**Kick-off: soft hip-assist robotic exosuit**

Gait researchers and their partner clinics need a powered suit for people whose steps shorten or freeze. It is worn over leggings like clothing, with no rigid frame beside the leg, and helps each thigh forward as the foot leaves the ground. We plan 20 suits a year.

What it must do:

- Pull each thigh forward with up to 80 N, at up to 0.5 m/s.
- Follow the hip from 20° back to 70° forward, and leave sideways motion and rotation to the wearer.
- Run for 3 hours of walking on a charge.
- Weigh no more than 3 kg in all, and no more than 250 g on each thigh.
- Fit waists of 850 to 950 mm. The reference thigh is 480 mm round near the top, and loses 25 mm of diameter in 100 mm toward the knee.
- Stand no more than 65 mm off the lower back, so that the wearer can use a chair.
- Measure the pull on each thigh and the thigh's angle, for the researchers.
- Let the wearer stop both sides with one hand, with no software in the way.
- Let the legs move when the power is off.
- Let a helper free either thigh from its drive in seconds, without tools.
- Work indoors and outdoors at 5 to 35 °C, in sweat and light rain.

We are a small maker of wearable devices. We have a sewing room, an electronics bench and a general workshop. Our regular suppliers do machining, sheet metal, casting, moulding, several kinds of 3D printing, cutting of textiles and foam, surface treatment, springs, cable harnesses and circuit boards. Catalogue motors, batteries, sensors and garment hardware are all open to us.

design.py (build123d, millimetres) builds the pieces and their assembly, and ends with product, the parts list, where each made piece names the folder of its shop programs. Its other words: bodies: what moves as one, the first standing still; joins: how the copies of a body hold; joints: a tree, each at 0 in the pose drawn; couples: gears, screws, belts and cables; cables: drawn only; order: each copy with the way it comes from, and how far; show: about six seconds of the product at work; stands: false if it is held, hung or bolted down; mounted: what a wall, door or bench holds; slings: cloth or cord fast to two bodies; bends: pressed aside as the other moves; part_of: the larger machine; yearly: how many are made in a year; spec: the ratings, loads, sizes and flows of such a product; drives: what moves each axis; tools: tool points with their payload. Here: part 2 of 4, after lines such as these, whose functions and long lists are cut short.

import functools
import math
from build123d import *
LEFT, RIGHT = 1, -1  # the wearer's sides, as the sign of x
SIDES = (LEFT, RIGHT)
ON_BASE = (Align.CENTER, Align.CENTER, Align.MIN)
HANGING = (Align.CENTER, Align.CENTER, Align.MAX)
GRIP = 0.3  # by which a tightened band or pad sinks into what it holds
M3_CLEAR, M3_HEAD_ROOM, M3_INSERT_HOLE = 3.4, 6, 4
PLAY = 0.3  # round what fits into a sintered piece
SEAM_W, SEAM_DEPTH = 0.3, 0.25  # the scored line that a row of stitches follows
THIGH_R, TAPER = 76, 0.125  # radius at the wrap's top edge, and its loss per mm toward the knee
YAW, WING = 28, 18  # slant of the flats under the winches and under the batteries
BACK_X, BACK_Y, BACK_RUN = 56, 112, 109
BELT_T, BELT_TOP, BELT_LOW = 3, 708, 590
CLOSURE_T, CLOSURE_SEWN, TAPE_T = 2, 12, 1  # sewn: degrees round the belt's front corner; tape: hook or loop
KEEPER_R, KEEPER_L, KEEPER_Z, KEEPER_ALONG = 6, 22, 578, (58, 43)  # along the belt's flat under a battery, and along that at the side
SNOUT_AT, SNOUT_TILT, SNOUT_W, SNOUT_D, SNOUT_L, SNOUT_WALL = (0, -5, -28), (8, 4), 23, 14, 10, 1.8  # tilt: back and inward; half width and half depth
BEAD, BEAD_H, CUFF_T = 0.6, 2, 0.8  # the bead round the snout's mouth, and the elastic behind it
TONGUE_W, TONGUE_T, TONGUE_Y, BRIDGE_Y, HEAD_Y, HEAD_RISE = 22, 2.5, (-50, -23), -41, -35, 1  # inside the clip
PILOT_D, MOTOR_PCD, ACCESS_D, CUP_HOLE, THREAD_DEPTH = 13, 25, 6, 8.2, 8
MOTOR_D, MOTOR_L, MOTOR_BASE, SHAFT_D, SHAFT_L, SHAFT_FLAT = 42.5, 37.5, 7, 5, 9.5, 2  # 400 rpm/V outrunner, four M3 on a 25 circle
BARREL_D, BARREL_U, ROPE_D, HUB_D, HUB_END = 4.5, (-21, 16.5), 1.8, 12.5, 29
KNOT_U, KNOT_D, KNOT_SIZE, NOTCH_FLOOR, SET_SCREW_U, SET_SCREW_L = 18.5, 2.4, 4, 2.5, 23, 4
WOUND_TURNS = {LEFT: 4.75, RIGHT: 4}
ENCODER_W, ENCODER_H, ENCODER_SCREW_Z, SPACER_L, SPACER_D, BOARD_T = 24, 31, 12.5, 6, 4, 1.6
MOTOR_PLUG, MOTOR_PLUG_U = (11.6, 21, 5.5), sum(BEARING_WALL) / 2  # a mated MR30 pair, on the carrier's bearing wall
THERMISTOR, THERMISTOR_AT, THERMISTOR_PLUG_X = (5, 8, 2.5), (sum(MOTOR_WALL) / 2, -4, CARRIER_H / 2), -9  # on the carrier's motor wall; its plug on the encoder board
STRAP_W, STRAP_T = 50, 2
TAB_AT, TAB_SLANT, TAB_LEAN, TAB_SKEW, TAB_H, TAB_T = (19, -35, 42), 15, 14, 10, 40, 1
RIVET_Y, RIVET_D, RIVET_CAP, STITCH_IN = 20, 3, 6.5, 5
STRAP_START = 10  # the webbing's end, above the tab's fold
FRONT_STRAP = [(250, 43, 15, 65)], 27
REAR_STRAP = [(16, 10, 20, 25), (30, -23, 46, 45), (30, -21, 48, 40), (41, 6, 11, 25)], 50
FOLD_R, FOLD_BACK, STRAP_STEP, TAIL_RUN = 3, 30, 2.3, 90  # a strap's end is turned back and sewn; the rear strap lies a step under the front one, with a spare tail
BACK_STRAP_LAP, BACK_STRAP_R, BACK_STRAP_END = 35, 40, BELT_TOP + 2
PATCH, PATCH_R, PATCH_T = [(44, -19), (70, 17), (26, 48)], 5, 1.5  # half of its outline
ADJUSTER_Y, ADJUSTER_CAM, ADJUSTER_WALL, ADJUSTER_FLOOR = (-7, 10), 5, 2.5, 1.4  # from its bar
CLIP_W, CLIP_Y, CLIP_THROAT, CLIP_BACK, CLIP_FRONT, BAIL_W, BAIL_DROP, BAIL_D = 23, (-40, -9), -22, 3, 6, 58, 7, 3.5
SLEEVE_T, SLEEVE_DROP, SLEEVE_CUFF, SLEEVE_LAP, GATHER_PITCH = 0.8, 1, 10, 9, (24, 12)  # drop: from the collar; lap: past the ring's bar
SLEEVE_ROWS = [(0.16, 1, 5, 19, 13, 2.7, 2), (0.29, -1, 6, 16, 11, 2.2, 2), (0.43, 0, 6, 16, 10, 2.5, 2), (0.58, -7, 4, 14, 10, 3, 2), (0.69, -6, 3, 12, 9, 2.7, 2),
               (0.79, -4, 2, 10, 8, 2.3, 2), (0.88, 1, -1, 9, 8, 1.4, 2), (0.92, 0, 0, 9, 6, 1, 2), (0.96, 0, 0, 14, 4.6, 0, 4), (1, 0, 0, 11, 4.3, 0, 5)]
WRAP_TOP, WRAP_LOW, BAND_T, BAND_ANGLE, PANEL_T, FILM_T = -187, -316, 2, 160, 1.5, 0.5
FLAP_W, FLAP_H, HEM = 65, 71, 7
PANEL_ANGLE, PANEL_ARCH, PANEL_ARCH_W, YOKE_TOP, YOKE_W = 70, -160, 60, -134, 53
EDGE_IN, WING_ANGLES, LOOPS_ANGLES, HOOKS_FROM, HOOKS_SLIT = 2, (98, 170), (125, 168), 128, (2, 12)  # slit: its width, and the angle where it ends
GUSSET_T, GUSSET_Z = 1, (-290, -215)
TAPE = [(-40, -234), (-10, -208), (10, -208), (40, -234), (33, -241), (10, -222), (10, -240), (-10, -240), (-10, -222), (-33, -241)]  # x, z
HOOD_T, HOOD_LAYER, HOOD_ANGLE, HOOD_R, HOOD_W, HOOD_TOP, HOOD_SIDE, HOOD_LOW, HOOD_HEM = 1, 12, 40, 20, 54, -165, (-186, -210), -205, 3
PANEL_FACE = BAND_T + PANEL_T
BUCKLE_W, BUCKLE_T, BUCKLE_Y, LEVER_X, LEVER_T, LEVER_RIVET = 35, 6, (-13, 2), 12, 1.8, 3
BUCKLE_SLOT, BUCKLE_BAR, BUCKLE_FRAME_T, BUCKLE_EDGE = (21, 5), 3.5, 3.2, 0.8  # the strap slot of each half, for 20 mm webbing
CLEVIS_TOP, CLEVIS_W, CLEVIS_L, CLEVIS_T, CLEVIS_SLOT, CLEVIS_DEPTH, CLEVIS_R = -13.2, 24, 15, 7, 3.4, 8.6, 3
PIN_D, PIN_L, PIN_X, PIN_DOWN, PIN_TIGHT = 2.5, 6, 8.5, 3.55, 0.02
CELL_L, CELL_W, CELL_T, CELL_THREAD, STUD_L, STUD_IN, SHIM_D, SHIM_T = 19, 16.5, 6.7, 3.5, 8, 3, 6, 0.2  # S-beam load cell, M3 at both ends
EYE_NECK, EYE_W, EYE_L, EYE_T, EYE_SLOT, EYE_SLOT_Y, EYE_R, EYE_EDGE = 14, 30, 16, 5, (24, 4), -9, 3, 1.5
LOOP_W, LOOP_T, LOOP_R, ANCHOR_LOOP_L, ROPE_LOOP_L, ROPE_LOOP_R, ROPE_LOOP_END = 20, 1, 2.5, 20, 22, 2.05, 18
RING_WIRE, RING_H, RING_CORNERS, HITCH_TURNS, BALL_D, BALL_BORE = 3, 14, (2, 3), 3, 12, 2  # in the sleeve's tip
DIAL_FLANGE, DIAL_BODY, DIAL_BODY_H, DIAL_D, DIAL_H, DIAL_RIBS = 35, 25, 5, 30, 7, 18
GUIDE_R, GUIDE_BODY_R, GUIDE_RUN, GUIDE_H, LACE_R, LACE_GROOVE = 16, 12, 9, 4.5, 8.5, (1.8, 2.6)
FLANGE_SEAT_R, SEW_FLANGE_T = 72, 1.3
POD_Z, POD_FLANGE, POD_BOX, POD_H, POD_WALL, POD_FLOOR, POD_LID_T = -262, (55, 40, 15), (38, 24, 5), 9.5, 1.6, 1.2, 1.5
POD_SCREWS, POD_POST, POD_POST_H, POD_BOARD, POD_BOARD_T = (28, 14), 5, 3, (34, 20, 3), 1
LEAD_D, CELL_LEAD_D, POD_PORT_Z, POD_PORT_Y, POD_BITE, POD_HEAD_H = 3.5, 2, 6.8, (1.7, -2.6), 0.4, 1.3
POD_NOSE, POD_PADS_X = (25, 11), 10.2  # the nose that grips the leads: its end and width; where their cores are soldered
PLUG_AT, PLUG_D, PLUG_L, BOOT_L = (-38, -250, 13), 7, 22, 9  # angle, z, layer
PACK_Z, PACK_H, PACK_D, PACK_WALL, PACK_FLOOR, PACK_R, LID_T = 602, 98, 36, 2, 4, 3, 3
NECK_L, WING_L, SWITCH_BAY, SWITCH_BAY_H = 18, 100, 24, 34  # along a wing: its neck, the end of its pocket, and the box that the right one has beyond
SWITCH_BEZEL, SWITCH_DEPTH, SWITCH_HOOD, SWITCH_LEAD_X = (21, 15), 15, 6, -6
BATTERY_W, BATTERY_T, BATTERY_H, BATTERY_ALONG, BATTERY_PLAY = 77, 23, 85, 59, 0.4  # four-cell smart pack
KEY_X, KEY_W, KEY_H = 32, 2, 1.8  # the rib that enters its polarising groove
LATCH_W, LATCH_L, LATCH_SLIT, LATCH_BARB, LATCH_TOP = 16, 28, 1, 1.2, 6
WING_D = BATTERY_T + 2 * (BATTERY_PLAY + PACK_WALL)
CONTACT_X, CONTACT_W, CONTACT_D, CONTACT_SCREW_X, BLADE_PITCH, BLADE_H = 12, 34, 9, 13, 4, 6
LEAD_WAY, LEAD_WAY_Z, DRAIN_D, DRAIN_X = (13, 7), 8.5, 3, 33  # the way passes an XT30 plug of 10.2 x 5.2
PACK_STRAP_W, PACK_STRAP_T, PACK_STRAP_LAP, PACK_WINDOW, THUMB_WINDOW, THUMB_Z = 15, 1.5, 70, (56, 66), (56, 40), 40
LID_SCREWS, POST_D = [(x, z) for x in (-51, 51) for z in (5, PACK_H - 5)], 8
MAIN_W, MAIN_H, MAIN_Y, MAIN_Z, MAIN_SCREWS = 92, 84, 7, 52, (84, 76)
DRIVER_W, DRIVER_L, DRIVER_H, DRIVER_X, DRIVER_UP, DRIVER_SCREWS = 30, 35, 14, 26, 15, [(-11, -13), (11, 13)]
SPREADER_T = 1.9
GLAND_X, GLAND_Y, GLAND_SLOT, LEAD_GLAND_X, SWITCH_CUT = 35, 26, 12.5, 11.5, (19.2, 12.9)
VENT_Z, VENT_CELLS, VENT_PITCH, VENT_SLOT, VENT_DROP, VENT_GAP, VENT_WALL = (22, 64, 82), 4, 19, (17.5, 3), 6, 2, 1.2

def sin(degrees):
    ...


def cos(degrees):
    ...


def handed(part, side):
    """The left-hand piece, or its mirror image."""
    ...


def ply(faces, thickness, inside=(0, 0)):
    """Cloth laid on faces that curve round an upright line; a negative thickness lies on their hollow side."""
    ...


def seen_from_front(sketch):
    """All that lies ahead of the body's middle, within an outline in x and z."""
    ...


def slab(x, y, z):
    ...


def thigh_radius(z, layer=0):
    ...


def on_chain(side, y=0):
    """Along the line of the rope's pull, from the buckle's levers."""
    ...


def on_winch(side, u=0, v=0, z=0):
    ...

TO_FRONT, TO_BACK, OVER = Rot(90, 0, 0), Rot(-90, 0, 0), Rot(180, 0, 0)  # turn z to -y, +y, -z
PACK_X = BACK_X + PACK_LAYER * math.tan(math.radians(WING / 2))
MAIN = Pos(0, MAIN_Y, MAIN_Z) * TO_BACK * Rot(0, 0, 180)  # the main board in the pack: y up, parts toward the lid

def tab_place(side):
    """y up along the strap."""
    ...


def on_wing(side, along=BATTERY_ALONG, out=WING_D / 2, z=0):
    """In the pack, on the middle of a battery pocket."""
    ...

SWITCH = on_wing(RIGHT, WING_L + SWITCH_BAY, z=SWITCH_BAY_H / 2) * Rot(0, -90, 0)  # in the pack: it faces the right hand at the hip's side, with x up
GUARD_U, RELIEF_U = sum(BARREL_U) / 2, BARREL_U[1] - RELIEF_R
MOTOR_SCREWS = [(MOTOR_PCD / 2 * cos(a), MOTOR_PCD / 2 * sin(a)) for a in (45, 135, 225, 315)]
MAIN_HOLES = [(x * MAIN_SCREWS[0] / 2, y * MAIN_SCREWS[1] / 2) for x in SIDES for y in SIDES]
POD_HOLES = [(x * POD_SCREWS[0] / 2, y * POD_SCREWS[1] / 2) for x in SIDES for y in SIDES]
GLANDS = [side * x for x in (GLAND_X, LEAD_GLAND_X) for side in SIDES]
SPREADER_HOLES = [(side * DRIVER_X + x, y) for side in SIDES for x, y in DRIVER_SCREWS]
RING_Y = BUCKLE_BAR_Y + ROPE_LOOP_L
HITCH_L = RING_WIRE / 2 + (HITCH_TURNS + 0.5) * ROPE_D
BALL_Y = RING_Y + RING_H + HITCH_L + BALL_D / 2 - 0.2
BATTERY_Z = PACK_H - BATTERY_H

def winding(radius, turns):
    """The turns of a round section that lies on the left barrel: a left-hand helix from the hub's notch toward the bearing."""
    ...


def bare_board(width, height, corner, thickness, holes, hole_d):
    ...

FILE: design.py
def make_motor_stator():
    """Base, bearing tube and twelve wound poles."""
    with BuildPart() as stator:
        Cylinder(MOTOR_D / 2, MOTOR_BASE, align=ON_BASE)
        chamfer(stator.edges().sort_by(Axis.Z)[0], 2)
        Cylinder(PILOT_D / 2 - 0.02, 1, align=HANGING)
        Cylinder(8, MOTOR_L - 7, align=ON_BASE)
        with BuildSketch(Plane.XY.offset(MOTOR_BASE + 3)):
            with PolarLocations(12, 12):
                RectangleRounded(10, 3.4, 1)
            with PolarLocations(16.4, 12):
                Rectangle(1.6, 7)
        extrude(amount=MOTOR_L - MOTOR_BASE - 11)
        Cylinder(SHAFT_D / 2 + 0.02, 2 * MOTOR_L, mode=Mode.SUBTRACT)
        with Locations(*MOTOR_SCREWS):
            Cylinder(3 / 2, MOTOR_BASE - 1, align=ON_BASE, mode=Mode.SUBTRACT)
    return stator.part


def make_motor_rotor():
    """Bell with fourteen magnets, on a shaft with a flat."""
    with BuildPart() as rotor:
        with Locations((0, 0, MOTOR_L)):
            Cylinder(MOTOR_D / 2, MOTOR_L - MOTOR_BASE - 0.5, align=HANGING)
        chamfer(rotor.edges().sort_by(Axis.Z)[-1], 3)
        Cylinder(MOTOR_D / 2 - 1.5, MOTOR_L - 4, align=ON_BASE, mode=Mode.SUBTRACT)
        with BuildSketch(Plane.XY.offset(MOTOR_BASE + 3)):
            with PolarLocations(19, 14):
                Rectangle(2, 6.5)
        extrude(amount=MOTOR_L - MOTOR_BASE - 11)
        with PolarLocations(12, 6):
            Cylinder(3.5, 2 * MOTOR_L, mode=Mode.SUBTRACT)
        with Locations((0, 0, -SHAFT_L)):
            Cylinder(SHAFT_D / 2 - 0.005, SHAFT_L + MOTOR_L, align=ON_BASE)
        add(slab((-SHAFT_D, SHAFT_D), (-SHAFT_D, -SHAFT_FLAT), (-SHAFT_L, -2)), mode=Mode.SUBTRACT)
    return rotor.part


def make_motor_plug():
    with BuildPart() as plug:
        Box(*MOTOR_PLUG, align=ON_BASE)
        fillet(plug.edges().filter_by(Axis.Y).group_by(Axis.Z)[-1], 2)
    return plug.part


def make_thermistor():
    with BuildPart() as thermistor:
        Box(*THERMISTOR, align=ON_BASE)
        fillet(thermistor.edges().group_by(Axis.Z)[-1], 1)
    return thermistor.part


def make_rope_coil(side=LEFT):
    """The turns that lie in the groove. On so thin a barrel the rope is a wear part: it is looked over at each charge, and renewed after 30 hours of walking."""
    turns, lying, knot = winding(ROPE_D / 2, WOUND_TURNS[side]), -NOTCH_FLOOR - ROPE_D / 2, HUB_D / 2 + KNOT_SIZE / 2 - 0.1
    with BuildPart() as coil:
        add(turns)
        with BuildLine(Plane.YZ) as tail:  # along the notch and through the hub, to a stopper knot
            FilletPolyline((lying, RELIEF_U - ROPE_D / 4), (lying, KNOT_U), (knot, KNOT_U), radius=1.2)
        with BuildSketch(Plane(tail.wire() @ 0, z_dir=tail.wire() % 0)):
            Circle(ROPE_D / 2 - 0.1)
        sweep(path=tail.wire())
        with Locations((0, knot, KNOT_U)):
            Sphere(KNOT_SIZE / 2)
    return handed(coil.part, side)


# Shoulder straps

def through_bend(point, heading, normal, axis, angle, radius):
    """Point, heading and normal of the webbing's middle after it has wound so far round an axis."""
    square, spin = heading - axis * heading.dot(axis), Axis((0, 0, 0), axis)
    spoke = square.cross(axis).normalized() * radius
    advance = heading.dot(axis) * radius * math.radians(angle) / square.length
    return point - spoke + spoke.rotate(spin, angle) + axis * advance, heading.rotate(spin, angle), normal.rotate(spin, angle)


def walk(side, point, heading, normal, bends, last_run):
    """A strap's course: its bends (point, heading, normal, axis, angle, radius) between two square ends."""
    course = [(point, heading, normal, normal.cross(heading), 0, 0)]
    for run, skew, angle, radius in bends:
        axis = normal.cross(heading).rotate(Axis((0, 0, 0), normal), side * skew) * math.copysign(1, angle)
        course.append((point + heading * run, heading, normal, axis, abs(angle), radius))
        point, heading, normal = through_bend(*course[-1])
    return course + [(point + heading * last_run, heading, normal, normal.cross(heading), 0, 0)]


def strap_course(side):
    """The front strap ends round the adjuster's bar. The rear strap runs through its cam; the tail lies 150 down behind the front strap, and ends in a fold that can't pass."""
    tab, (((_, skew, angle, radius),), run) = Plane(tab_place(side)), FRONT_STRAP
    fold = 180 + math.degrees((2 * FOLD_R - STRAP_T - 0.1) / FOLD_BACK)
    front = walk(side, tab.origin + tab.y_dir * STRAP_START, tab.y_dir, tab.z_dir, [*FRONT_STRAP[0], (run, 0, -fold, FOLD_R)], FOLD_BACK)
    point, heading, normal, *_ = front[-2]
    under = (skew, angle, radius - STRAP_STEP)
    point, heading, normal, *_ = walk(side, point - normal * STRAP_STEP, -heading, normal, [(run, *under), (TAIL_RUN, 0, fold, FOLD_R)], FOLD_BACK)[-1]
    (beyond, *first), *others = REAR_STRAP[0]
    return front, walk(side, point, -heading, normal, [(FOLD_BACK, 0, fold, FOLD_R), (TAIL_RUN, *under), (run + beyond, *first), *others], REAR_STRAP[1])


def strap_sections(point, heading, normal, axis, angle, radius):
    """The webbing's corners at even steps through one bend."""
    across = axis * (STRAP_W / 2 / axis.dot(normal.cross(heading)))
    steps = 4 if angle < 90 else 16
    for step in range(steps + 1 if angle else 1):
        middle, _, up = through_bend(point, heading, normal, axis, angle * step / steps, radius)
        yield [middle + across * a + up * (b * STRAP_T / 2) for a, b in ((-1, -1), (1, -1), (1, 1), (-1, 1))]


def webbing(bends):
    groups = [[Wire.make_polygon(corners) for corners in strap_sections(*bend)] for bend in bends]
    curves = [Shell.make_loft(wires) for wires in groups[1:-1]]
    flats = [Shell.make_loft([a[-1], b[0]], ruled=True) for a, b in zip(groups, groups[1:])]
    return Solid(Shell([Face(groups[0][0]), Face(groups[-1][0]), *[face for shell in curves + flats for face in shell.faces()]])).fix()


def make_front_strap(side=LEFT):
    cloth = webbing(strap_course(side)[0])
    with BuildPart() as strap:
        add(cloth)
        with Locations(tab_place(side) * Pos(0, RIVET_Y, 0)):
            Cylinder(RIVET_D / 2, 2 * STRAP_T, mode=Mode.SUBTRACT)
    return strap.part


def make_rear_strap(side=LEFT):
    cloth = webbing(strap_course(side)[1])
    with BuildPart() as strap:
        add(cloth)
    return strap.part


def junction():
    """Where the two rear straps meet between the shoulder blades: y up the slope, z outward."""
    point, _, normal, *_ = strap_course(LEFT)[1][-1]
    return Plane((0, point.Y, point.Z), (-1, 0, 0), (0, normal.Y, normal.Z))


def back_strap_course():
    plane = junction()
    start, heading, normal, axis = plane.from_local_coords((0, BACK_STRAP_LAP, -STRAP_T)), -plane.y_dir, plane.z_dir, plane.x_dir
    turn = (axis, math.degrees(math.asin(normal.Z)), BACK_STRAP_R)
    y = BACK_Y + BELT_T + TAPE_T - STRAP_T / 2
    run = (y - through_bend(start, heading, normal, *turn)[0].Y) / heading.Y
    return [(start, heading, normal, axis, 0, 0), (start + heading * run, heading, normal, *turn),
            (Vector(0, y, BACK_STRAP_END), Vector(0, 0, -1), Vector(0, 1, 0), axis, 0, 0)]


def make_back_strap():
    cloth = webbing(back_strap_course())
    with BuildPart() as strap:
        add(cloth)
    return strap.part


def make_back_patch():
    # Leather over the seam of the three straps
    with BuildPart() as patch:
        with BuildSketch() as outline:
            Polygon(*PATCH, *[(-x, y) for x, y in PATCH[::-1]], align=None)
            fillet(outline.vertices(), PATCH_R)
        extrude(amount=PATCH_T)
    return patch.part


def adjuster_place(side):
    """On its bar: y up the strap, z outward."""
    point, heading, normal, *_ = strap_course(side)[0][-2]
    return Plane(point + normal * FOLD_R, heading.cross(normal), normal).location


def make_adjuster():
    """A cam buckle: the front strap is sewn round its bar, and the pull draws its toothed cam onto the rear strap."""
    top, under, inside = FOLD_R + STRAP_T / 2 + 0.2, -FOLD_R - STRAP_STEP, (-STRAP_W / 2 - 0.5, STRAP_W / 2 + 0.5)
    with BuildPart() as adjuster:
        add(slab((inside[0] - ADJUSTER_WALL, inside[1] + ADJUSTER_WALL), ADJUSTER_Y, (under - STRAP_T / 2 - ADJUSTER_FLOOR, top + ADJUSTER_FLOOR)))
        chamfer(adjuster.edges().group_by(Axis.Z)[-1].sort_by(Axis.Y)[-1], 4)
        fillet(adjuster.edges().filter_by(lambda e: abs(e.center().X) > STRAP_W / 2), 1.2)
        add(slab(inside, (ADJUSTER_Y[0], ADJUSTER_CAM), (under - STRAP_T / 2, top)), mode=Mode.SUBTRACT)
        add(slab(inside, (ADJUSTER_CAM, ADJUSTER_Y[1]), (under - (STRAP_T - GRIP) / 2, under + (STRAP_T - GRIP) / 2)), mode=Mode.SUBTRACT)
        Cylinder(FOLD_R - STRAP_T / 2, STRAP_W + ADJUSTER_WALL, rotation=(0, 90, 0))
    return adjuster.part


def tab_outline(inset):
    w, drop = STRAP_W / 2 - inset, math.tan(math.radians(TAB_SKEW))
    return [(x, y - x * drop) for x, y in ((-w, inset), (w, inset), (w, TAB_H - inset), (-w, TAB_H - inset))]


def make_tab(side=LEFT):
    """Leather, folded aslant round the clip's bail and sewn over the webbing's end."""
    with BuildPart() as tab:
        with BuildSketch(Plane.YZ.rotated((0, 0, -TAB_SKEW))):
            with Locations((TAB_H, 0)):
                SlotCenterToCenter(2 * TAB_H, STRAP_T + 2 * TAB_T)
            Circle(BAIL_D / 2 + 0.05 + TAB_T)  # the fold opens round the bail's wire, which is thicker than the webbing
            with Locations((TAB_H, 0)):
                SlotCenterToCenter(2 * TAB_H, STRAP_T, mode=Mode.SUBTRACT)
            Circle(BAIL_D / 2 + 0.05, mode=Mode.SUBTRACT)
            Rectangle(2 * TAB_H * cos(TAB_SKEW), TAB_H, mode=Mode.INTERSECT)
        extrude(amount=STRAP_W, both=True)
        Box(STRAP_W, 4 * TAB_H, TAB_H, mode=Mode.INTERSECT)
        with Locations((0, RIVET_Y)):
            Cylinder(RIVET_D / 2, 4 * STRAP_T, mode=Mode.SUBTRACT)
        with BuildSketch(Plane.XY.offset(STRAP_T / 2 + TAB_T)):  # scored line for the box stitch
            Polygon(*tab_outline(STITCH_IN - SEAM_W / 2), align=None)
            Polygon(*tab_outline(STITCH_IN + SEAM_W / 2), align=None, mode=Mode.SUBTRACT)
        extrude(amount=-SEAM_DEPTH, mode=Mode.SUBTRACT)
    return handed(tab.part, side)


def make_rivet():
    grip = STRAP_T / 2 + TAB_T
    with BuildPart() as rivet:
        Cylinder(RIVET_CAP / 2, 2 * grip + 2.4)
        fillet(rivet.edges().filter_by(GeomType.CIRCLE), 1)
        Cylinder(RIVET_CAP, 2 * grip, mode=Mode.SUBTRACT)
        Cylinder(RIVET_D / 2, 2 * grip)
    return rivet.part


def make_clip():
    """A suspender clip with its wire bail; its teeth are shut behind the head of the anchor's tongue."""
    w = BAIL_W / 2
    with BuildPart() as clip:
        with BuildLine() as bail:
            FilletPolyline((-6, CLIP_Y[1] - 2), (-w, -BAIL_DROP + 1), (-w, 0), (w, 0), (w, -BAIL_DROP + 1), (6, CLIP_Y[1] - 2), radius=3)
        with BuildSketch(Plane(bail.wire() @ 0, z_dir=bail.wire() % 0)):
            Circle(BAIL_D / 2)
        sweep(path=bail.wire())
        with BuildPart() as jaws:
            with BuildSketch(Plane.XY.offset(-CLIP_BACK)):
                with Locations((0, sum(CLIP_Y) / 2)):
                    RectangleRounded(CLIP_W, CLIP_Y[1] - CLIP_Y[0], 4)
            extrude(amount=CLIP_BACK + CLIP_FRONT)
            fillet(jaws.faces().sort_by(Axis.Z)[-1].edges(), 2.5)
            add(slab((-CLIP_W, CLIP_W), (CLIP_Y[0], CLIP_THROAT), (-TONGUE_T / 2, TONGUE_T / 2)), mode=Mode.SUBTRACT)
            add(slab((-CLIP_W, CLIP_W), (HEAD_Y, CLIP_THROAT), (0, TONGUE_T / 2 + HEAD_RISE + 0.2)), mode=Mode.SUBTRACT)
    return clip.part


# Rope sleeves

def sleeve_rings(side, layer=0):
    """Rings on the sleeve's inside, or so far outside it, from the snout over the stop ball to the rope loop. The gathers run aslant, and crowd toward the thigh."""
    top, tip = Plane(snout_place(side)), Plane(on_chain(side, RING_Y - SLEEVE_LAP))
    course = Wire.make_polygon([top.offset(-SLEEVE_DROP).origin, top.offset(-SLEEVE_DROP - SLEEVE_CUFF).origin, on_chain(side, BALL_Y).position, tip.origin], close=False)
    cuff = (0, 0, SNOUT_W + CUFF_T, SNOUT_D + CUFF_T, 0, 2)
    rows = [(0, *cuff), (SLEEVE_CUFF / course.length, *cuff), *SLEEVE_ROWS]
    count, rings, phase = 90, [], 100 * (side == RIGHT)
    for k in range(count + 1):
        share = k / count
        a, b = next((a, b) for a, b in zip(rows, rows[1:]) if share <= b[0])
        blend = (1 - math.cos(math.pi * (share - a[0]) / (b[0] - a[0]))) / 2
        *wander, wide, deep, gather, full = (p + (q - p) * blend for p, q in zip(a[1:], b[1:]))
        across, ahead = top.x_dir * (1 - share) + tip.x_dir * share, tip.z_dir * share - top.y_dir * (1 - share)
        middle = course @ share + across * (side * wander[side == RIGHT])
        phase += 360 * course.length / count / (GATHER_PITCH[0] + (GATHER_PITCH[1] - GATHER_PITCH[0]) * share)
        ring = []
        for turn in range(-90, 270, 20):
            swell = layer + gather * sin(phase + 110 * cos(turn) * sin(phase / 3.3 + 60) + 50 * sin(2 * turn + phase / 2.3) * sin(turn))
            reach = (abs(cos(turn)) ** full + abs(sin(turn)) ** full) ** (-1 / full)
            ring.append(middle + across * ((wide + swell) * reach * cos(turn)) + ahead * ((deep + swell) * reach * sin(turn)))
        rings.append(Wire([Edge.make_spline(ring, periodic=True, parameters=list(range(len(ring) + 1)))]))
    return rings


def make_sleeve(side=LEFT):
    """A 360 length of seamless stretch tube, drawn as it gathers by itself: 330 for the longest stride, and 15 turned in at each end.
    Its top is sewn to the elastic cuff, which pulls off the snout to bare the rope; its tip is pleated round the rope loop and tacked to it."""
    inside, outside = (Shell.make_loft(sleeve_rings(side, layer)) for layer in (0, SLEEVE_T))
    mouths = [skin.edges().filter_by(lambda e: e.is_closed).sort_by(Axis.Z) for skin in (inside, outside)]
    cloth = Solid(Shell([*inside.faces(), *outside.faces(), *[Face.make_surface_from_curves(a, b) for a, b in zip(*mouths)]])).fix()
    with BuildPart() as sleeve:
        add(cloth)
    return sleeve.part


def make_sleeve_cuff():
    """Knitted elastic inside the sleeve's top, drawn stretched over the snout."""
    with BuildPart() as cuff:
        with BuildSketch():
            Ellipse(SNOUT_W + CUFF_T, SNOUT_D + CUFF_T)
            Ellipse(SNOUT_W - GRIP / 2, SNOUT_D - GRIP / 2, mode=Mode.SUBTRACT)
        extrude(amount=BEAD_H - SNOUT_L)
    return cuff.part


def rope_end(side):
    """The top of the rope's knot, under the stop ball."""
    return on_chain(side, RING_Y + RING_H + HITCH_L)


def snout_place(side):
    return on_winch(side, *SNOUT_AT) * Rot(0, 0, -side * YAW) * Rot(SNOUT_TILT[0], side * SNOUT_TILT[1], 0)


# Thigh wraps

def cone_face(layer, angles, low, high):
    line = Edge.make_line((0, -thigh_radius(low, layer), low), (0, -thigh_radius(high, layer), high))
    return Face.revolve(line.rotate(Axis.Z, angles[0]), angles[1] - angles[0], Axis.Z)


def wrap_panel(layer, thickness, angles, low, high, outline=None, seams=()):
    """Cloth that lies on the thigh's cone, cut to an outline and scored along seams, both as seen from the front."""
    face = cone_face(layer, angles, low, high)
    cloth = ply(face & seen_from_front(outline) if outline else face, thickness)
    lines = [ply(cone_face(layer + thickness - SEAM_DEPTH, angles, low, high) & seen_from_front(trace(seam, line_width=SEAM_W)), 1) for seam in seams]
    with BuildPart() as panel:
        add(cloth)
        for line in lines:
            add(line, mode=Mode.SUBTRACT)
    return panel.part


def about_middle(angles):
    return (angles[0] - angles[1]) / 2, (angles[1] - angles[0]) / 2


def make_wrap_band():
    """The padded band next to the leg. Only its front is sewn; its ends slide under the wings, and 42 mm lie between them."""
    return wrap_panel(0, BAND_T, (-BAND_ANGLE, BAND_ANGLE), WRAP_LOW, WRAP_TOP)


def flap_seams():
    """The hem of its round edge."""
    return [Edge.make_ellipse(FLAP_W - HEM, FLAP_H - HEM, Plane((0, WRAP_TOP, 0)), 15, 165)]


def make_guard_flap():
    with BuildSketch() as outline:
        with Locations((0, WRAP_TOP)):
            Ellipse(FLAP_W, FLAP_H)
    return wrap_panel(0, BAND_T, (-80, 80), WRAP_TOP, WRAP_TOP + FLAP_H + 5, outline, flap_seams())


def arch_outline(crown, shoulder, low):
    """A block with an arched top."""
    with BuildSketch() as outline:
        with BuildLine():
            ThreePointArc((-PANEL_ARCH_W, shoulder), (0, crown), (PANEL_ARCH_W, shoulder))
            Polyline((PANEL_ARCH_W, shoulder), (100, shoulder), (100, low), (-100, low), (-100, shoulder), (-PANEL_ARCH_W, shoulder))
        make_face()
    return outline


def panel_seams():
    """The lower hem, and the seam down the middle."""
    hem = WRAP_LOW + EDGE_IN + HEM
    return [Edge.make_line((-YOKE_W, hem), (YOKE_W, hem)), Edge.make_line((0, hem + 1), (0, POD_Z - POD_FLANGE[1] / 2 - 1))]


def make_front_panel():
    outline = arch_outline(PANEL_ARCH, WRAP_TOP + EDGE_IN / 2 - 2, WRAP_LOW - 10)
    return wrap_panel(BAND_T, PANEL_T, (-PANEL_ANGLE, PANEL_ANGLE), WRAP_LOW + EDGE_IN, PANEL_ARCH + 5, outline, panel_seams())


def make_yoke():
    """Sailcloth that stiffens the flap behind the buckle."""
    upper, lower = arch_outline(YOKE_TOP, WRAP_TOP + 4, WRAP_LOW), arch_outline(PANEL_ARCH + 1, WRAP_TOP, WRAP_LOW - 10)
    with BuildSketch() as outline:
        add(upper.sketch)
        add(lower.sketch, mode=Mode.SUBTRACT)
        Rectangle(2 * YOKE_W, -2 * WRAP_LOW, mode=Mode.INTERSECT)
    return wrap_panel(BAND_T, FILM_T, (-60, 60), WRAP_TOP - 5, YOKE_TOP + 5, outline)


def make_wing():
    # One on each side of the thigh; its own lace draws it over the band toward the front panel
    return wrap_panel(BAND_T, PANEL_T, about_middle(WING_ANGLES), WRAP_LOW + EDGE_IN, WRAP_TOP - EDGE_IN)


def make_gusset():
    # Elastic under the lace, drawn stretched; it keeps the wing in line while the lace is slack
    return wrap_panel(BAND_T, GUSSET_T, about_middle((PANEL_ANGLE, WING_ANGLES[0])), *GUSSET_Z)


def make_wrap_loop_tape():
    return wrap_panel(PANEL_FACE, TAPE_T, about_middle(LOOPS_ANGLES), WRAP_LOW + 2 * EDGE_IN, WRAP_TOP - 2 * EDGE_IN)


def make_wrap_hook_tape():
    """Three hook tabs across the back, stitched to one wing; peeled off the other, they lay the wrap open flat."""
    low, high, half, (slit, root) = WRAP_LOW + 3 * EDGE_IN, WRAP_TOP - 3 * EDGE_IN, 180 - HOOKS_FROM, HOOKS_SLIT
    slits = [slab((-thigh_radius(z) * sin(root), THIGH_R), (-200, 0), (z - slit / 2, z + slit / 2)) for z in (low + (high - low) * share for share in (1 / 4, 3 / 4))]
    cloth = ply(cone_face(PANEL_FACE + TAPE_T, (-half, half), low, high) - slits, TAPE_T)
    with BuildPart() as tape:
        add(cloth)
    return tape.part


def make_load_tape():
    """Spreads the rope's pull over the front panel."""
    with BuildSketch() as outline:
        Polygon(*TAPE[::-1], align=None)
    return wrap_panel(PANEL_FACE, FILM_T, (-50, 50), WRAP_LOW, WRAP_TOP, outline)


def hood_face(layer=0):
    """The tent that the hood's inside lies on, or one so far outside it."""
    def section(z):
        side, top = thigh_radius(z, PANEL_FACE - GRIP / 2 + layer), thigh_radius(z, HOOD_LAYER + layer)
        corner, far = (side - top * cos(HOOD_ANGLE)) / sin(HOOD_ANGLE), 1.5 * HOOD_W
        back = (side - far * sin(HOOD_ANGLE)) / cos(HOOD_ANGLE)
        return Wire.make_polygon([(-far, -back, z), (-corner, -top, z), (corner, -top, z), (far, -back, z)])

    tent = Solid.make_loft([section(z) for z in (HOOD_SIDE[1] - 20, HOOD_TOP + 20)], ruled=True)
    tent = tent.fillet(HOOD_R + layer, tent.edges().filter_by(lambda e: 5 < abs(e.center().X) < HOOD_W / 2))
    return Shell(tent.faces().filter_by(lambda f: f.normal_at().Y < -0.5))


def hood_seams():
    """The hems of its upper and its lower edge, as seen from the front."""
    x = HOOD_W - HOOD_HEM
    return [Edge.make_three_point_arc((-x, side + inward), (0, middle + inward), (x, side + inward)) for side, middle, inward in zip(HOOD_SIDE, (HOOD_TOP, HOOD_LOW), (-HOOD_HEM, HOOD_HEM))]


def make_hood():
    """A tent of soft stretch knit over buckle and load cell; its sides run out on the front panel.
    It gives with a few newtons, so that cell and buckle swing up about the anchor's webbing loop and lie in line with the rope."""
    with BuildSketch() as outline:
        with BuildLine():
            ThreePointArc((-HOOD_W, HOOD_SIDE[0]), (0, HOOD_TOP), (HOOD_W, HOOD_SIDE[0]))
            ThreePointArc((-HOOD_W, HOOD_SIDE[1]), (0, HOOD_LOW), (HOOD_W, HOOD_SIDE[1]))
            for x in (-HOOD_W, HOOD_W):
                Line((x, HOOD_SIDE[0]), (x, HOOD_SIDE[1]))
        make_face()
    cloth = ply(hood_face() & seen_from_front(outline), HOOD_T)
    seams = [ply(hood_face(HOOD_T - SEAM_DEPTH) & seen_from_front(trace(seam, line_width=SEAM_W)), 1) for seam in hood_seams()]
    with BuildPart() as hood:
        add(cloth)
        add(seams, mode=Mode.SUBTRACT)
    return hood.part


def webbing_loop(radius, length):
    """20 mm webbing, turned round a bar or a cable; its two ends are bar-tacked together."""
    tip = Vector(-length, 0.1 - radius)
    angle = math.degrees(math.atan2(tip.Y, tip.X) - math.acos(radius / tip.length))
    leave = (radius * cos(angle), radius * sin(angle))
    with BuildLine(Plane.YZ.offset(-LOOP_W / 2)) as line:
        Line((-length, -radius), (0, -radius))
        ThreePointArc((0, -radius), (radius, 0), leave)
        Line(leave, (tip.X, tip.Y))
    skin = Shell.extrude(line.wire(), (LOOP_W, 0, 0))
    return Solid.thicken(skin, math.copysign(LOOP_T, -skin.faces().sort_by(Axis.Z)[0].normal_at().Z))


def make_anchor_loop():
    cloth = webbing_loop(LOOP_R, ANCHOR_LOOP_L)
    with BuildPart() as loop:
        add(cloth)
    return loop.part


def make_rope_loop():
    """Webbing without a hole, once round the buckle's bar and twice round the ring's. Its ends overlap by 42, and three bar tacks go through all four plies."""
    ply_step, ring = LOOP_T + 0.05, RING_WIRE / 2
    bars = [(0, ROPE_LOOP_R - ply_step), (ROPE_LOOP_L, ring), (0, ROPE_LOOP_R), (ROPE_LOOP_L, ring + ply_step), (0, ROPE_LOOP_R + ply_step)]  # y, radius
    runs = []
    for (y0, r0), (y1, r1) in zip(bars, bars[1:]):
        lean = (r0 - r1) / (y1 - y0)
        out = Vector(lean, math.copysign(math.sqrt(1 - lean ** 2), y0 - y1))
        runs.append([Vector(y0, 0) + out * r0, Vector(y1, 0) + out * r1])
    for ends, k in ((runs[0], 0), (runs[-1], 1)):
        ends[k] = ends[1 - k] + (ends[k] - ends[1 - k]).normalized() * ROPE_LOOP_END
    with BuildLine() as line:
        Line(*runs[0])
        for before, after in zip(runs, runs[1:]):
            TangentArc(before[1], after[0], tangent=before[1] - before[0])
            Line(*after)
    skin = Shell.extrude(Plane.YZ.offset(-LOOP_W / 2) * line.wire(), (LOOP_W, 0, 0))
    cloth = Solid.thicken(skin, math.copysign(LOOP_T, -skin.faces().sort_by(Axis.Z)[0].normal_at().Z))
    with BuildPart() as loop:
        add(cloth)
    return loop.part


def make_rope_ring():
    """A welded triangle: the webbing bears on the whole width of its bar, with 2.5 MPa at the motor's limit, and the rope on the round wire of its apex."""
    corner, apex = RING_CORNERS
    foot, head = Vector(LOOP_W / 2, corner), Vector(0, RING_H - apex)
    slant = math.degrees(math.atan2(foot.X, head.Y - foot.Y) - math.asin((apex - corner) / (head - foot).length))
    low, high = (centre + Vector(cos(slant), sin(slant)) * radius for centre, radius in ((foot, corner), (head, apex)))
    with BuildPart() as ring:
        with BuildLine() as half:
            Line((0, 0), (foot.X, 0))
            TangentArc((foot.X, 0), low, tangent=(1, 0))
            Line(low, high)
            TangentArc(high, (0, RING_H), tangent=high - low)
        with BuildSketch(Plane.YZ):
            Circle(RING_WIRE / 2)
        sweep(path=half.wire())
        mirror(about=Plane.YZ)
    return ring.part


def make_rope_hitch():
    """The rope's end, tied round the ring's apex with a scaffold knot: it is set to the wearer's length there."""
    eye = (RING_WIRE + ROPE_D) / 2
    with BuildPart() as hitch:
        Torus(eye, ROPE_D / 2, rotation=(0, 90, 0))
        with BuildSketch():
            with Locations(*[(ROPE_D, HITCH_L - (k + 0.5) * ROPE_D) for k in range(HITCH_TURNS)]):
                Circle(ROPE_D / 2 + 0.02)
            with Locations((0, HITCH_L)):
                Rectangle(ROPE_D, HITCH_TURNS * ROPE_D, align=(Align.MIN, Align.MAX))
        revolve(axis=Axis.Y)
    return hitch.part

def make_stop_ball():
    """It sits on the rope's knot and is three times as wide as the eyelet's slot: the end of the winch's travel, and its home."""
    with BuildPart() as ball:
        Sphere(BALL_D / 2)
        Cylinder(BALL_BORE / 2, BALL_D, mode=Mode.SUBTRACT)
    return ball.part


def make_cable_keeper():
    # It hangs from the belt's edge, and takes the pull of a snagged cable
    cloth = webbing_loop(KEEPER_R, KEEPER_L)
    with BuildPart() as keeper:
        add(cloth)
    return keeper.part


def lever_place(side):
    return Pos(side * LEVER_X, BUCKLE_Y[1] - 2, BUCKLE_FRAME_T / 2 + 0.1) * Rot(0, 0, side * 20)


def make_buckle_lever():
    with BuildPart() as lever:
        with BuildSketch():
            SlotOverall(12, 6)
        extrude(amount=LEVER_T)
        fillet(lever.faces().sort_by(Axis.Z)[-1].edges(), 1)
        Cylinder(LEVER_RIVET / 2, LEVER_T + 0.5, align=ON_BASE)  # head of its pivot
    return lever.part


def strap_frame():
    """The slot and bar that each half of the buckle has for its webbing; the slot starts at y = 0."""
    width, height = BUCKLE_SLOT
    with BuildPart() as frame:
        with BuildSketch():
            with Locations((0, height / 2)):
                RectangleRounded(width + 2 * BUCKLE_BAR, height + 2 * BUCKLE_BAR, BUCKLE_BAR)
                RectangleRounded(width, height, 1, mode=Mode.SUBTRACT)
        extrude(amount=BUCKLE_FRAME_T / 2, both=True)
        fillet([e for face in frame.faces().filter_by(Axis.Z) for e in face.edges()], BUCKLE_EDGE)
    return frame.part


def make_buckle_body():
    """The half of the quick-release buckle that stays on the wrap, as it is sold."""
    frame = Pos(0, BUCKLE_Y[0]) * OVER * strap_frame()
    with BuildPart() as body:
        with BuildSketch():
            with Locations((0, sum(BUCKLE_Y) / 2)):
                RectangleRounded(BUCKLE_W, BUCKLE_Y[1] - BUCKLE_Y[0], 4)
        extrude(amount=BUCKLE_T / 2, both=True)
        chamfer(body.faces().sort_by(Axis.Z)[-1].edges(), 1)
        add(frame)
        add(slab((-5, 5), (-8, BUCKLE_Y[1]), (-1.2, 1.2)), mode=Mode.SUBTRACT)
        with BuildSketch(*[Plane(lever_place(side)) for side in SIDES]):
            SlotOverall(12.2, 6.2)
        extrude(amount=BUCKLE_T, mode=Mode.SUBTRACT)
    return body.part


def make_buckle_tongue():
    """The half that goes with the rope: a bar for the webbing and a nose that latches."""
    frame = Pos(0, BUCKLE_Y[1] + BUCKLE_BAR) * strap_frame()
    with BuildPart() as tongue:
        add(frame)
        add(slab((-4.9, 4.9), (-7.9, BUCKLE_Y[1] + BUCKLE_BAR / 2), (-1.1, 1.1)))
    return tongue.part


def make_clevis():
    """The upper adapter of the load cell is a shackle: its cheeks straddle the buckle's bar, and its two pins pass through the ends of the strap slot."""
    with BuildPart() as clevis:
        with BuildSketch():
            with Locations((0, -CLEVIS_L / 2)):
                RectangleRounded(CLEVIS_W, CLEVIS_L, CLEVIS_R)
            with Locations((PIN_X, -PIN_DOWN), (-PIN_X, -PIN_DOWN)):
                Circle((PIN_D - PIN_TIGHT) / 2, mode=Mode.SUBTRACT)
        extrude(amount=CLEVIS_T / 2, both=True)
        add(slab((-CLEVIS_W, CLEVIS_W), (-CLEVIS_DEPTH, 0), (-CLEVIS_SLOT / 2, CLEVIS_SLOT / 2)), mode=Mode.SUBTRACT)
        with Locations(Pos(0, -CLEVIS_L, 0) * TO_BACK):
            Cylinder(3 / 2, CLEVIS_L - CLEVIS_DEPTH, align=ON_BASE, mode=Mode.SUBTRACT)
    return clevis.part


def anchor_eye_outline():
    with BuildSketch() as outline:
        Polygon((-EYE_NECK / 2, 0), (-EYE_W / 2, EYE_SLOT_Y + 4), (-EYE_W / 2, -EYE_L), (EYE_W / 2, -EYE_L), (EYE_W / 2, EYE_SLOT_Y + 4), (EYE_NECK / 2, 0), align=None)
        fillet(outline.vertices(), EYE_R)
        with Locations((0, EYE_SLOT_Y)):
            SlotOverall(*EYE_SLOT, mode=Mode.SUBTRACT)
    return outline.sketch.face()


def make_anchor_eye():
    """The lower adapter of the load cell, with rounded edges for the webbing."""
    outline = anchor_eye_outline()
    with BuildPart() as eye:
        extrude(outline, amount=EYE_T / 2, both=True)
        fillet([e for face in eye.faces().filter_by(Axis.Z) for e in face.edges()], EYE_EDGE - 0.01)
        with Locations(TO_FRONT):
            Cylinder(3 / 2, -EYE_SLOT_Y, align=ON_BASE, mode=Mode.SUBTRACT)
    return eye.part


def make_load_cell():
    with BuildPart() as cell:
        Box(CELL_W, CELL_L, CELL_T)
        fillet(cell.edges().filter_by(Axis.Z), 1)
        with Locations((3, 4.5), (-3, -4.5)):  # the slits of the S
            Box(CELL_W - 6, 0.6, CELL_T, mode=Mode.SUBTRACT)
        with Locations(Pos(0, CELL_L / 2, 0) * TO_BACK, Pos(0, -CELL_L / 2, 0) * TO_FRONT):
            Cylinder(3 / 2, CELL_THREAD, align=HANGING, mode=Mode.SUBTRACT)
    return cell.part


def curved_pad(outline, height, seat=FLANGE_SEAT_R):
    """An outline raised by height from a seat that curves like the thigh."""
    with BuildPart() as pad:
        extrude(outline, amount=15, both=True)
        with Locations(Pos(0, 0, -seat) * TO_FRONT):
            Cylinder(seat + height, 100, mode=Mode.INTERSECT)
            Cylinder(seat, 100, mode=Mode.SUBTRACT)
    return pad.part


def d_shape(radius, hollow=0):
    with BuildSketch() as shape:
        for r, mode in [(radius, Mode.ADD)] + [(hollow, Mode.SUBTRACT)] * bool(hollow):
            with BuildSketch(mode=mode):
                with BuildLine():
                    ThreePointArc((0, r), (-r, 0), (0, -r))
                    Polyline((0, -r), (GUIDE_RUN, -r), (GUIDE_RUN, r), (0, r))
                make_face()
    return shape.sketch


def make_lace_guide():
    """A sewing flange with a stitch groove, and a hump under which the lace turns back."""
    width, depth = LACE_GROOVE
    flange, hump = curved_pad(d_shape(GUIDE_R), SEW_FLANGE_T), curved_pad(d_shape(GUIDE_BODY_R), GUIDE_H)
    rim = curved_pad(d_shape(GUIDE_R, GUIDE_R - 1.5), SEW_FLANGE_T + 0.8)
    groove = curved_pad(d_shape(LACE_R + width / 2, LACE_R - width / 2), depth + 1, FLANGE_SEAT_R - 1).moved(Pos(0, 0, -1))
    with BuildPart() as guide:
        add(flange)
        add(rim)
        add(hump)
        add(groove, mode=Mode.SUBTRACT)
    return guide.part


def make_dial_base():
    with BuildSketch() as outline:
        Circle(DIAL_FLANGE / 2)
    flange = curved_pad(outline.sketch, SEW_FLANGE_T)
    with BuildPart() as base:
        add(flange)
        with Locations((0, 0, DIAL_BODY_H)):
            Cylinder(DIAL_BODY / 2, DIAL_BODY_H + 0.5, align=HANGING)
            Cylinder(5, 3, align=ON_BASE)
        with Locations(Pos(0, 0, -FLANGE_SEAT_R) * TO_FRONT):
            Cylinder(FLANGE_SEAT_R, 100, mode=Mode.SUBTRACT)
    return base.part


def make_dial_knob():
    with BuildPart() as knob:
        Cylinder(DIAL_D / 2, DIAL_H, align=ON_BASE)
        chamfer(knob.edges().sort_by(Axis.Z)[-1], 2)
        with PolarLocations(DIAL_D / 2 + 0.6, DIAL_RIBS):
            Cylinder(1.5, DIAL_H, align=ON_BASE, mode=Mode.SUBTRACT)
        with BuildSketch(Plane.XY.offset(DIAL_H)):
            Circle(9.5)
            Circle(6, mode=Mode.SUBTRACT)
        extrude(amount=-0.8, mode=Mode.SUBTRACT)
        Cylinder(5.05, 3.1, align=ON_BASE, mode=Mode.SUBTRACT)
    return knob.part


def pod_outline():
    with BuildSketch() as outline:
        RectangleRounded(*POD_BOX)
        RectangleRounded(*POD_NOSE, 2, align=(Align.MIN, Align.CENTER))
    return outline.sketch.face()


def make_pod():
    """The case of the inertial unit, on a sewing flange with a stitch groove."""
    length, width, corner = POD_BOX
    seat = thigh_radius(POD_Z, PANEL_FACE)
    with BuildSketch() as outline:
        RectangleRounded(*POD_FLANGE)
    with BuildSketch() as rim:
        RectangleRounded(*POD_FLANGE)
        RectangleRounded(POD_FLANGE[0] - 6, POD_FLANGE[1] - 6, POD_FLANGE[2] - 3, mode=Mode.SUBTRACT)
        RectangleRounded(POD_FLANGE[0] - 10, POD_FLANGE[1] - 10, POD_FLANGE[2] - 5)
    flange, beads = curved_pad(outline.sketch, SEW_FLANGE_T, seat), curved_pad(rim.sketch, SEW_FLANGE_T + 0.8, seat)
    plan = pod_outline()
    with BuildPart() as pod:
        extrude(plan, amount=POD_H, both=True)
        with Locations(Pos(0, 0, -seat) * TO_FRONT):
            Cylinder(seat, 100, mode=Mode.SUBTRACT)
        add(flange)
        add(beads)
        with BuildSketch(Plane.XY.offset(POD_FLOOR)):
            RectangleRounded(length - 2 * POD_WALL, width - 2 * POD_WALL, corner - POD_WALL)
        extrude(amount=POD_H, mode=Mode.SUBTRACT)
        with Locations(*[(x, y, POD_POST_H) for x, y in POD_HOLES]):
            Cylinder(POD_POST / 2, POD_POST_H - POD_FLOOR, align=HANGING)
            Cylinder(1.25 / 2, 10, align=HANGING, mode=Mode.SUBTRACT)
        for y, d in zip(POD_PORT_Y, (LEAD_D, CELL_LEAD_D)):  # channels for the two leads, above the board and its solder; the lid shuts them
            with BuildSketch(Plane.YZ.offset(length / 2 - POD_WALL)):
                with Locations((y, POD_H)):
                    SlotOverall(2 * (POD_H - POD_PORT_Z) + d, d + 0.2, rotation=90)
            extrude(amount=POD_NOSE[0] - length / 2 + POD_WALL, mode=Mode.SUBTRACT)
    return pod.part


def make_pod_lid():
    plan = pod_outline()
    with BuildPart() as lid:
        extrude(plan, amount=POD_LID_T)
        chamfer(lid.faces().sort_by(Axis.Z)[-1].edges(), 0.6)
        with Locations(*POD_HOLES):
            Cylinder(POD_POST / 2, POD_H - POD_POST_H - POD_BOARD_T, align=HANGING)
            Cylinder(1.9 / 2, 2 * POD_H, mode=Mode.SUBTRACT)
            with Locations((0, 0, POD_LID_T)):
                Cylinder(3.4 / 2, POD_HEAD_H, align=HANGING, mode=Mode.SUBTRACT)
        for y, d in zip(POD_PORT_Y, (LEAD_D, CELL_LEAD_D)):  # ribs that grip the leads' jackets in their channels
            with Locations(((POD_BOX[0] / 2 - POD_WALL + POD_NOSE[0] - 1) / 2, y)):
                Box(POD_NOSE[0] - 1 - POD_BOX[0] / 2 + POD_WALL, d + 0.2 - 2 * PLAY, POD_H - POD_PORT_Z - d / 2 + POD_BITE, align=HANGING)
    return lid.part


def make_pod_board():
    return bare_board(*POD_BOARD, POD_BOARD_T, POD_HOLES, 1.8)


def make_plug():
    """A mated pair of push-pull plugs in a sensor's lead."""
    with BuildPart() as plug:
        Cylinder(PLUG_D / 2, PLUG_L)
        chamfer(plug.edges().filter_by(GeomType.CIRCLE), 0.6)
        with Locations((0, 0, 0), (0, 0, 5), (0, 0, -5)):
            Torus(PLUG_D / 2, 0.4, mode=Mode.SUBTRACT)
    return plug.part


def make_plug_boot(lead):
    with BuildPart() as boot:
        Cone(PLUG_D / 2 - 0.6, lead / 2 + 0.6, BOOT_L, align=ON_BASE)
        Cylinder(lead / 2, BOOT_L, align=ON_BASE, mode=Mode.SUBTRACT)
    return boot.part


# Back pack

def in_pocket(side, x=0, y=0, z=0):
    """Both pockets take the battery the same way round."""
    return on_wing(side) * Pos(x, y, z)


def make_pack_case():
    """A bay for the main board between two wings that follow the back. Each has a neck for its strap and a battery pocket; the right one ends in the switch."""
    def half(side):
        root = 1 - WING_D * math.tan(math.radians(WING))
        spots = [on_wing(side, along, out).position for along, out in ((0, 0), (WING_L, 0), (WING_L, WING_D), (root, WING_D))]
        return [(p.X, p.Y) for p in spots] + [(side * (PACK_X + 1), PACK_D)]

    inner, depth, hood = PACK_X - PACK_WALL, WING_D - 2 * PACK_WALL, SWITCH_BEZEL[0] / 2 + 1
    wall, barb, catch = depth / 2, BATTERY_T / 2 - LATCH_BARB, PACK_H + 0.2
    with BuildPart() as case:
        with BuildSketch() as plan:
            Polygon(*half(LEFT), *half(RIGHT)[::-1], align=None)
            fillet(plan.vertices().filter_by(lambda p: abs(p.X) > PACK_X + WING_L / 2), PACK_R)
        extrude(amount=PACK_H)
        fillet(case.edges().filter_by(lambda e: e.length > WING_L / 2 + 30 and abs(e.center().X) > PACK_X + 10 and abs(e.center().Z - PACK_H / 2) > 10), 1)
        with BuildSketch(Plane(SWITCH)):  # box of the switch
            RectangleRounded(SWITCH_BAY_H, WING_D - PACK_WALL, PACK_R)
        extrude(amount=-SWITCH_BAY - PACK_R)
        with BuildSketch(Plane(SWITCH * TO_FRONT)):  # a hood shields the rocker's ON end from rain and knocks; the OFF end lies open to a slap
            Polygon((0, 0), (hood + PACK_WALL, 0), (hood + PACK_WALL, SWITCH_HOOD), (SWITCH_HOOD, SWITCH_HOOD), align=None)
        extrude(amount=SWITCH_BEZEL[1] / 2 + 1 + PACK_WALL, both=True)
        with Locations(SWITCH):
            Box(2 * hood, SWITCH_BEZEL[1] + 2, SWITCH_HOOD, align=ON_BASE, mode=Mode.SUBTRACT)
        add(slab((-inner, inner), (PACK_WALL, PACK_D), (PACK_FLOOR, PACK_H - PACK_WALL)), mode=Mode.SUBTRACT)
        for side in SIDES:
            with BuildSketch(Plane(on_wing(side, 0, z=PACK_FLOOR))):  # the neck is open to the bay
                with Locations((side * (NECK_L - 10) / 2, 0)):
                    Rectangle(NECK_L + 10, depth)
            extrude(amount=PACK_H - PACK_WALL - PACK_FLOOR, mode=Mode.SUBTRACT)
            with BuildSketch(Plane(in_pocket(side, z=BATTERY_Z))):  # a battery that is turned round stops on the rib, at the mouth
                RectangleRounded(BATTERY_W + 2 * BATTERY_PLAY, depth, 2)
                with Locations((KEY_X, -wall)):
                    Rectangle(KEY_W, 2 * KEY_H, mode=Mode.SUBTRACT)
            extrude(amount=BATTERY_H, mode=Mode.SUBTRACT)
            with BuildSketch(Plane(in_pocket(side, z=PACK_WALL))):  # well for the contact block, under the ledge that carries the battery
                RectangleRounded(BATTERY_W - 4, BATTERY_T - 3, 2)
            extrude(amount=BATTERY_Z - PACK_WALL, mode=Mode.SUBTRACT)
            with BuildSketch(Plane(in_pocket(side, z=BATTERY_Z + BATTERY_H / 2) * TO_BACK)):
                RectangleRounded(*PACK_WINDOW, 8)
            extrude(amount=-WING_D, mode=Mode.SUBTRACT)
            with BuildSketch(Plane(in_pocket(side, z=THUMB_Z) * TO_BACK)):  # a thumb pushes the battery up through the outer window
                RectangleRounded(*THUMB_WINDOW, 8)
            extrude(amount=WING_D, mode=Mode.SUBTRACT)
            with Locations(*[in_pocket(side, k * (LATCH_W + LATCH_SLIT) / 2, wall, PACK_H) for k in SIDES]):  # the latch is a tongue of the outer wall
                Box(LATCH_SLIT, 4 * PACK_WALL, LATCH_L, align=HANGING, mode=Mode.SUBTRACT)
            with BuildSketch(Plane(in_pocket(side) * Plane.YZ.location)):  # its barb, with a lead-in of 30 degrees and a lip for the finger
                Polygon((wall, PACK_H - 2), (wall + PACK_WALL, PACK_H - 2), (wall + PACK_WALL, PACK_H + LATCH_TOP / 2), (wall + 2 * PACK_WALL, PACK_H + LATCH_TOP),
                        (barb + (LATCH_TOP - 1) * math.tan(math.radians(30)), PACK_H + LATCH_TOP), (barb, PACK_H + 1), (barb, catch), (wall, catch), align=None)
            extrude(amount=LATCH_W / 2, both=True)
            for along in (NECK_L + PACK_WALL, WING_L - PACK_WALL)[:1 + (side == RIGHT)]:  # ways for the leads and their plugs, over a sill that keeps water in the well
                with Locations(on_wing(side, along, z=LEAD_WAY_Z)):
                    Box(4 * PACK_WALL, *LEAD_WAY, mode=Mode.SUBTRACT)
            with Locations(*[in_pocket(side, CONTACT_X + k * CONTACT_SCREW_X) for k in SIDES]):
                Cylinder(2.9 / 2, 2 * PACK_WALL, mode=Mode.SUBTRACT)
            with Locations(*[in_pocket(side, k * DRAIN_X) for k in SIDES]):
                Cylinder(DRAIN_D / 2, 2 * PACK_WALL, mode=Mode.SUBTRACT)
        with BuildSketch(Plane(SWITCH).offset(-PACK_WALL)):
            RectangleRounded(SWITCH_BAY_H - 2 * PACK_WALL, depth - PACK_WALL, 1)
        extrude(amount=PACK_WALL - SWITCH_BAY, mode=Mode.SUBTRACT)
        with Locations(SWITCH):
            Box(*SWITCH_CUT, 2 * PACK_WALL, mode=Mode.SUBTRACT)
        with Locations(on_wing(RIGHT, WING_L + SWITCH_BAY / 2)):
            Cylinder(DRAIN_D / 2, 2 * PACK_WALL, mode=Mode.SUBTRACT)
        with BuildSketch():  # open toward the lid, so that a cable lifts out with its M12 gland and its plugs
            with Locations(*[(x, PACK_D) for x in GLANDS]):
                SlotCenterToCenter(2 * (PACK_D - GLAND_Y), GLAND_SLOT, rotation=90)
        extrude(amount=PACK_FLOOR, mode=Mode.SUBTRACT)
        with Locations(*[Pos(x, PACK_D, z) * TO_BACK for x, z in LID_SCREWS]):
            Cylinder(POST_D / 2, 9, align=HANGING)
            Cylinder(M3_INSERT_HOLE / 2, 6, align=HANGING, mode=Mode.SUBTRACT)
        with Locations(*[MAIN * Pos(x, y) for x, y in MAIN_HOLES]):
            Cylinder(POST_D / 2, MAIN_Y - PACK_WALL, align=HANGING)
            Cylinder(M3_INSERT_HOLE / 2, 5.5, align=HANGING, mode=Mode.SUBTRACT)
    return case.part


def make_pack_lid():
    width, height = 2 * (PACK_X - PACK_WALL - PLAY), PACK_H - PACK_WALL - PACK_FLOOR - 2 * PLAY
    with BuildPart() as lid:
        with BuildSketch():
            RectangleRounded(2 * PACK_X + 2, PACK_H, 2)
            with Locations(*[(x, z - PACK_H / 2) for x, z in LID_SCREWS]):
                Circle(M3_CLEAR / 2, mode=Mode.SUBTRACT)
        extrude(amount=LID_T)
        chamfer(lid.faces().sort_by(Axis.Z)[-1].outer_wire().edges(), 0.8)
        for y in (z - PACK_H / 2 for z in VENT_Z):  # air comes in low and leaves over the heat spreader, under hoods that open downward against rain and sweat
            mouth, crest, out = y - VENT_SLOT[1] / 2 - VENT_DROP, y + VENT_SLOT[1] / 2 + VENT_WALL, LID_T + VENT_GAP + VENT_WALL
            with BuildSketch(Plane.YZ):
                Polygon((mouth, LID_T), (crest + out - LID_T, LID_T), (crest, out), (mouth, out), align=None)
            extrude(amount=VENT_CELLS * VENT_PITCH / 2 + VENT_WALL, both=True)
            with Locations((0, y)):
                with GridLocations(VENT_PITCH, 0, VENT_CELLS, 1):
                    Box(*VENT_SLOT, LID_T + VENT_GAP, align=ON_BASE, mode=Mode.SUBTRACT)
                    with Locations((0, mouth - y, LID_T)):
                        Box(VENT_SLOT[0], y - mouth, VENT_GAP, align=(Align.CENTER, Align.MIN, Align.MIN), mode=Mode.SUBTRACT)
        with BuildSketch():  # lip that locates it in the bay
            with Locations((0, (PACK_FLOOR - PACK_WALL) / 2)):
                Rectangle(width, height)
                Rectangle(width - 3, height - 3, mode=Mode.SUBTRACT)
            with Locations(*[(x, z - PACK_H / 2) for x, z in LID_SCREWS]):
                Rectangle(POST_D + 2, POST_D + 2, mode=Mode.SUBTRACT)
        extrude(amount=-1.5)
        with BuildSketch():  # tabs that shut the glands' slots
            with Locations(*[(x, (PACK_FLOOR - PACK_H) / 2 + 0.2) for x in GLANDS]):
                Rectangle(GLAND_SLOT - 2 * PLAY, PACK_FLOOR - 1.4)
        extrude(amount=GLAND_Y + GLAND_SLOT / 2 - PACK_D)
    return lid.part


def make_pack_strap():
    """A hook-and-loop strap round the neck of a wing: it ties the pack to the belt, and stays shut while the batteries are changed."""
    y, z, r = WING_D / 2 - GRIP / 2, PACK_H / 2 - GRIP / 2, PACK_STRAP_T
    lap = y + PACK_STRAP_T + 0.05
    with BuildLine() as line:
        FilletPolyline((y, -PACK_STRAP_LAP / 2), (y, z), (-y, z), (-y, -z), (lap, -z), (lap, PACK_STRAP_LAP / 2), radius=r)
    cloth = ply(Shell.extrude(line.wire().translate((0, 0, -PACK_STRAP_W / 2)), (0, 0, PACK_STRAP_W)), PACK_STRAP_T)
    with BuildPart() as strap:
        add(cloth)
    return strap.part


def make_main_board():
    return bare_board(MAIN_W, MAIN_H, 3, BOARD_T, MAIN_HOLES, 3.2)


def make_driver():
    """A servo driver on two pin headers, with its heat plate on top."""
    with BuildPart() as driver:
        with Locations((0, DRIVER_L / 2 - 3.5), (0, -DRIVER_L / 2 + 3.5)):
            Box(DRIVER_W - 6, 5, 2.5, align=ON_BASE)
        with Locations((0, 0, 2.5)):
            Box(DRIVER_W, DRIVER_L, DRIVER_H - 2.5, align=ON_BASE)
        with BuildSketch(Plane.XY.offset(4.1)):
            Rectangle(DRIVER_W, DRIVER_L)
            Rectangle(DRIVER_W - 3, DRIVER_L - 3, mode=Mode.SUBTRACT)
        extrude(amount=DRIVER_H - 7.1, mode=Mode.SUBTRACT)
        with Locations(*[(x, y, DRIVER_H) for x, y in DRIVER_SCREWS]):
            Cylinder(2.5 / 2, 5, align=HANGING, mode=Mode.SUBTRACT)
    return driver.part


def make_heat_spreader():
    with BuildPart() as spreader:
        with BuildSketch():
            RectangleRounded(2 * DRIVER_X + DRIVER_W + 2, DRIVER_L + 2, 3)
            with Locations(*SPREADER_HOLES):
                Circle(2.9 / 2, mode=Mode.SUBTRACT)
        extrude(amount=SPREADER_T)
    return spreader.part


def make_battery():
    """Its connector lies off centre, and one face has a polarising groove."""
    with BuildPart() as battery:
        Box(BATTERY_W, BATTERY_T, BATTERY_H, align=ON_BASE)
        fillet(battery.edges().filter_by(Axis.Z), 3)
        with Locations((KEY_X, -BATTERY_T / 2)):
            Box(KEY_W + 2 * BATTERY_PLAY, 2 * KEY_H, BATTERY_H, align=ON_BASE, mode=Mode.SUBTRACT)
        with Locations((CONTACT_X, 0)):
            with GridLocations(BLADE_PITCH, 0, 5, 1):
                Box(0.8, 6.4, BLADE_H + 0.5, align=ON_BASE, mode=Mode.SUBTRACT)
    return battery.part


def make_contact_block():
    height = BATTERY_Z - PACK_WALL - 0.3
    with BuildPart() as block:
        Box(CONTACT_W, CONTACT_D, height, align=ON_BASE)
        with GridLocations(BLADE_PITCH, 0, 5, 1):
            Box(0.8, 6, height + BLADE_H, align=ON_BASE)
        with GridLocations(2 * CONTACT_SCREW_X, 0, 2, 1):
            Cylinder(2.5 / 2, 7, align=ON_BASE, mode=Mode.SUBTRACT)
    return block.part


# Standard parts

@functools.cache
def make_screw(d, length, head_d, head_h, key, domed=False):
    with BuildPart() as screw:
        Cylinder(head_d / 2, head_h, align=ON_BASE)
        fillet(screw.edges().sort_by(Axis.Z)[-1], head_h * (0.8 if domed else 0.1))
        Cylinder(d / 2, length, align=HANGING)
        with BuildSketch(Plane.XY.offset(head_h)):
            if key:
                RegularPolygon(key / 2, 6, major_radius=False)
            else:  # cross recess
                Rectangle(d, d / 4)
                Rectangle(d / 4, d)
        extrude(amount=-0.6 * head_h, mode=Mode.SUBTRACT)
    return screw.part


def make_set_screw(length):
    with BuildPart() as screw:
        Cylinder(3 / 2, length, align=HANGING)
        chamfer(screw.edges().sort_by(Axis.Z)[0], 0.35)
        with BuildSketch():
            RegularPolygon(1.5 / 2, 6, major_radius=False)
        extrude(amount=-1.2, mode=Mode.SUBTRACT)
    return screw.part


def make_ring(outside, bore, length, align=ON_BASE):
    with BuildPart() as ring:
        Cylinder(outside / 2, length, align=align)
        if bore:
            Cylinder(bore / 2, length, align=align, mode=Mode.SUBTRACT)
    return ring.part


def make_gland(cable):
    with BuildPart() as gland:
        with Locations((0, 0, 5.5)):
            Cylinder(16.7 / 2, 16.5, align=ON_BASE)
        fillet(gland.edges().sort_by(Axis.Z)[-1], 2.4)
        with Locations((0, 0, -8)):
            Cylinder(12 / 2, 14, align=ON_BASE)
        with BuildSketch():
            RegularPolygon(15 / 2, 6, major_radius=False)
        extrude(amount=3.5)
        Cylinder(cable / 2, 60, mode=Mode.SUBTRACT)
    return gland.part


def make_gland_nut():
    with BuildPart() as nut:
        with BuildSketch():
            RegularPolygon(15 / 2, 6, major_radius=False)
            Circle(12 / 2, mode=Mode.SUBTRACT)
        extrude(amount=3)
    return nut.part


def make_switch():
    """A sealed rocker with two poles; its terminals are potted on one jacketed lead. While the suit runs, the lower end stands out, and a push on it stops both winches."""
    with BuildPart() as switch:
        Box(*SWITCH_BEZEL, 2, align=ON_BASE)
        Box(SWITCH_CUT[0] - 0.2, SWITCH_CUT[1] - 0.2, SWITCH_DEPTH, align=HANGING)
        with BuildSketch(Plane.XZ):
            Polygon((-8.3, 2), (8.3, 2), (8.3, 3.1), (-8.3, 5.1), align=None)
        extrude(amount=5, both=True)
        with BuildSketch(Plane.XZ):  # its sprung barbs, behind the wall
            with Locations((0, -PACK_WALL)):
                Trapezoid(SWITCH_CUT[0] + 1, 5, 82, rotation=180, align=(Align.CENTER, Align.MIN))
        extrude(amount=3, both=True)
    return switch.part
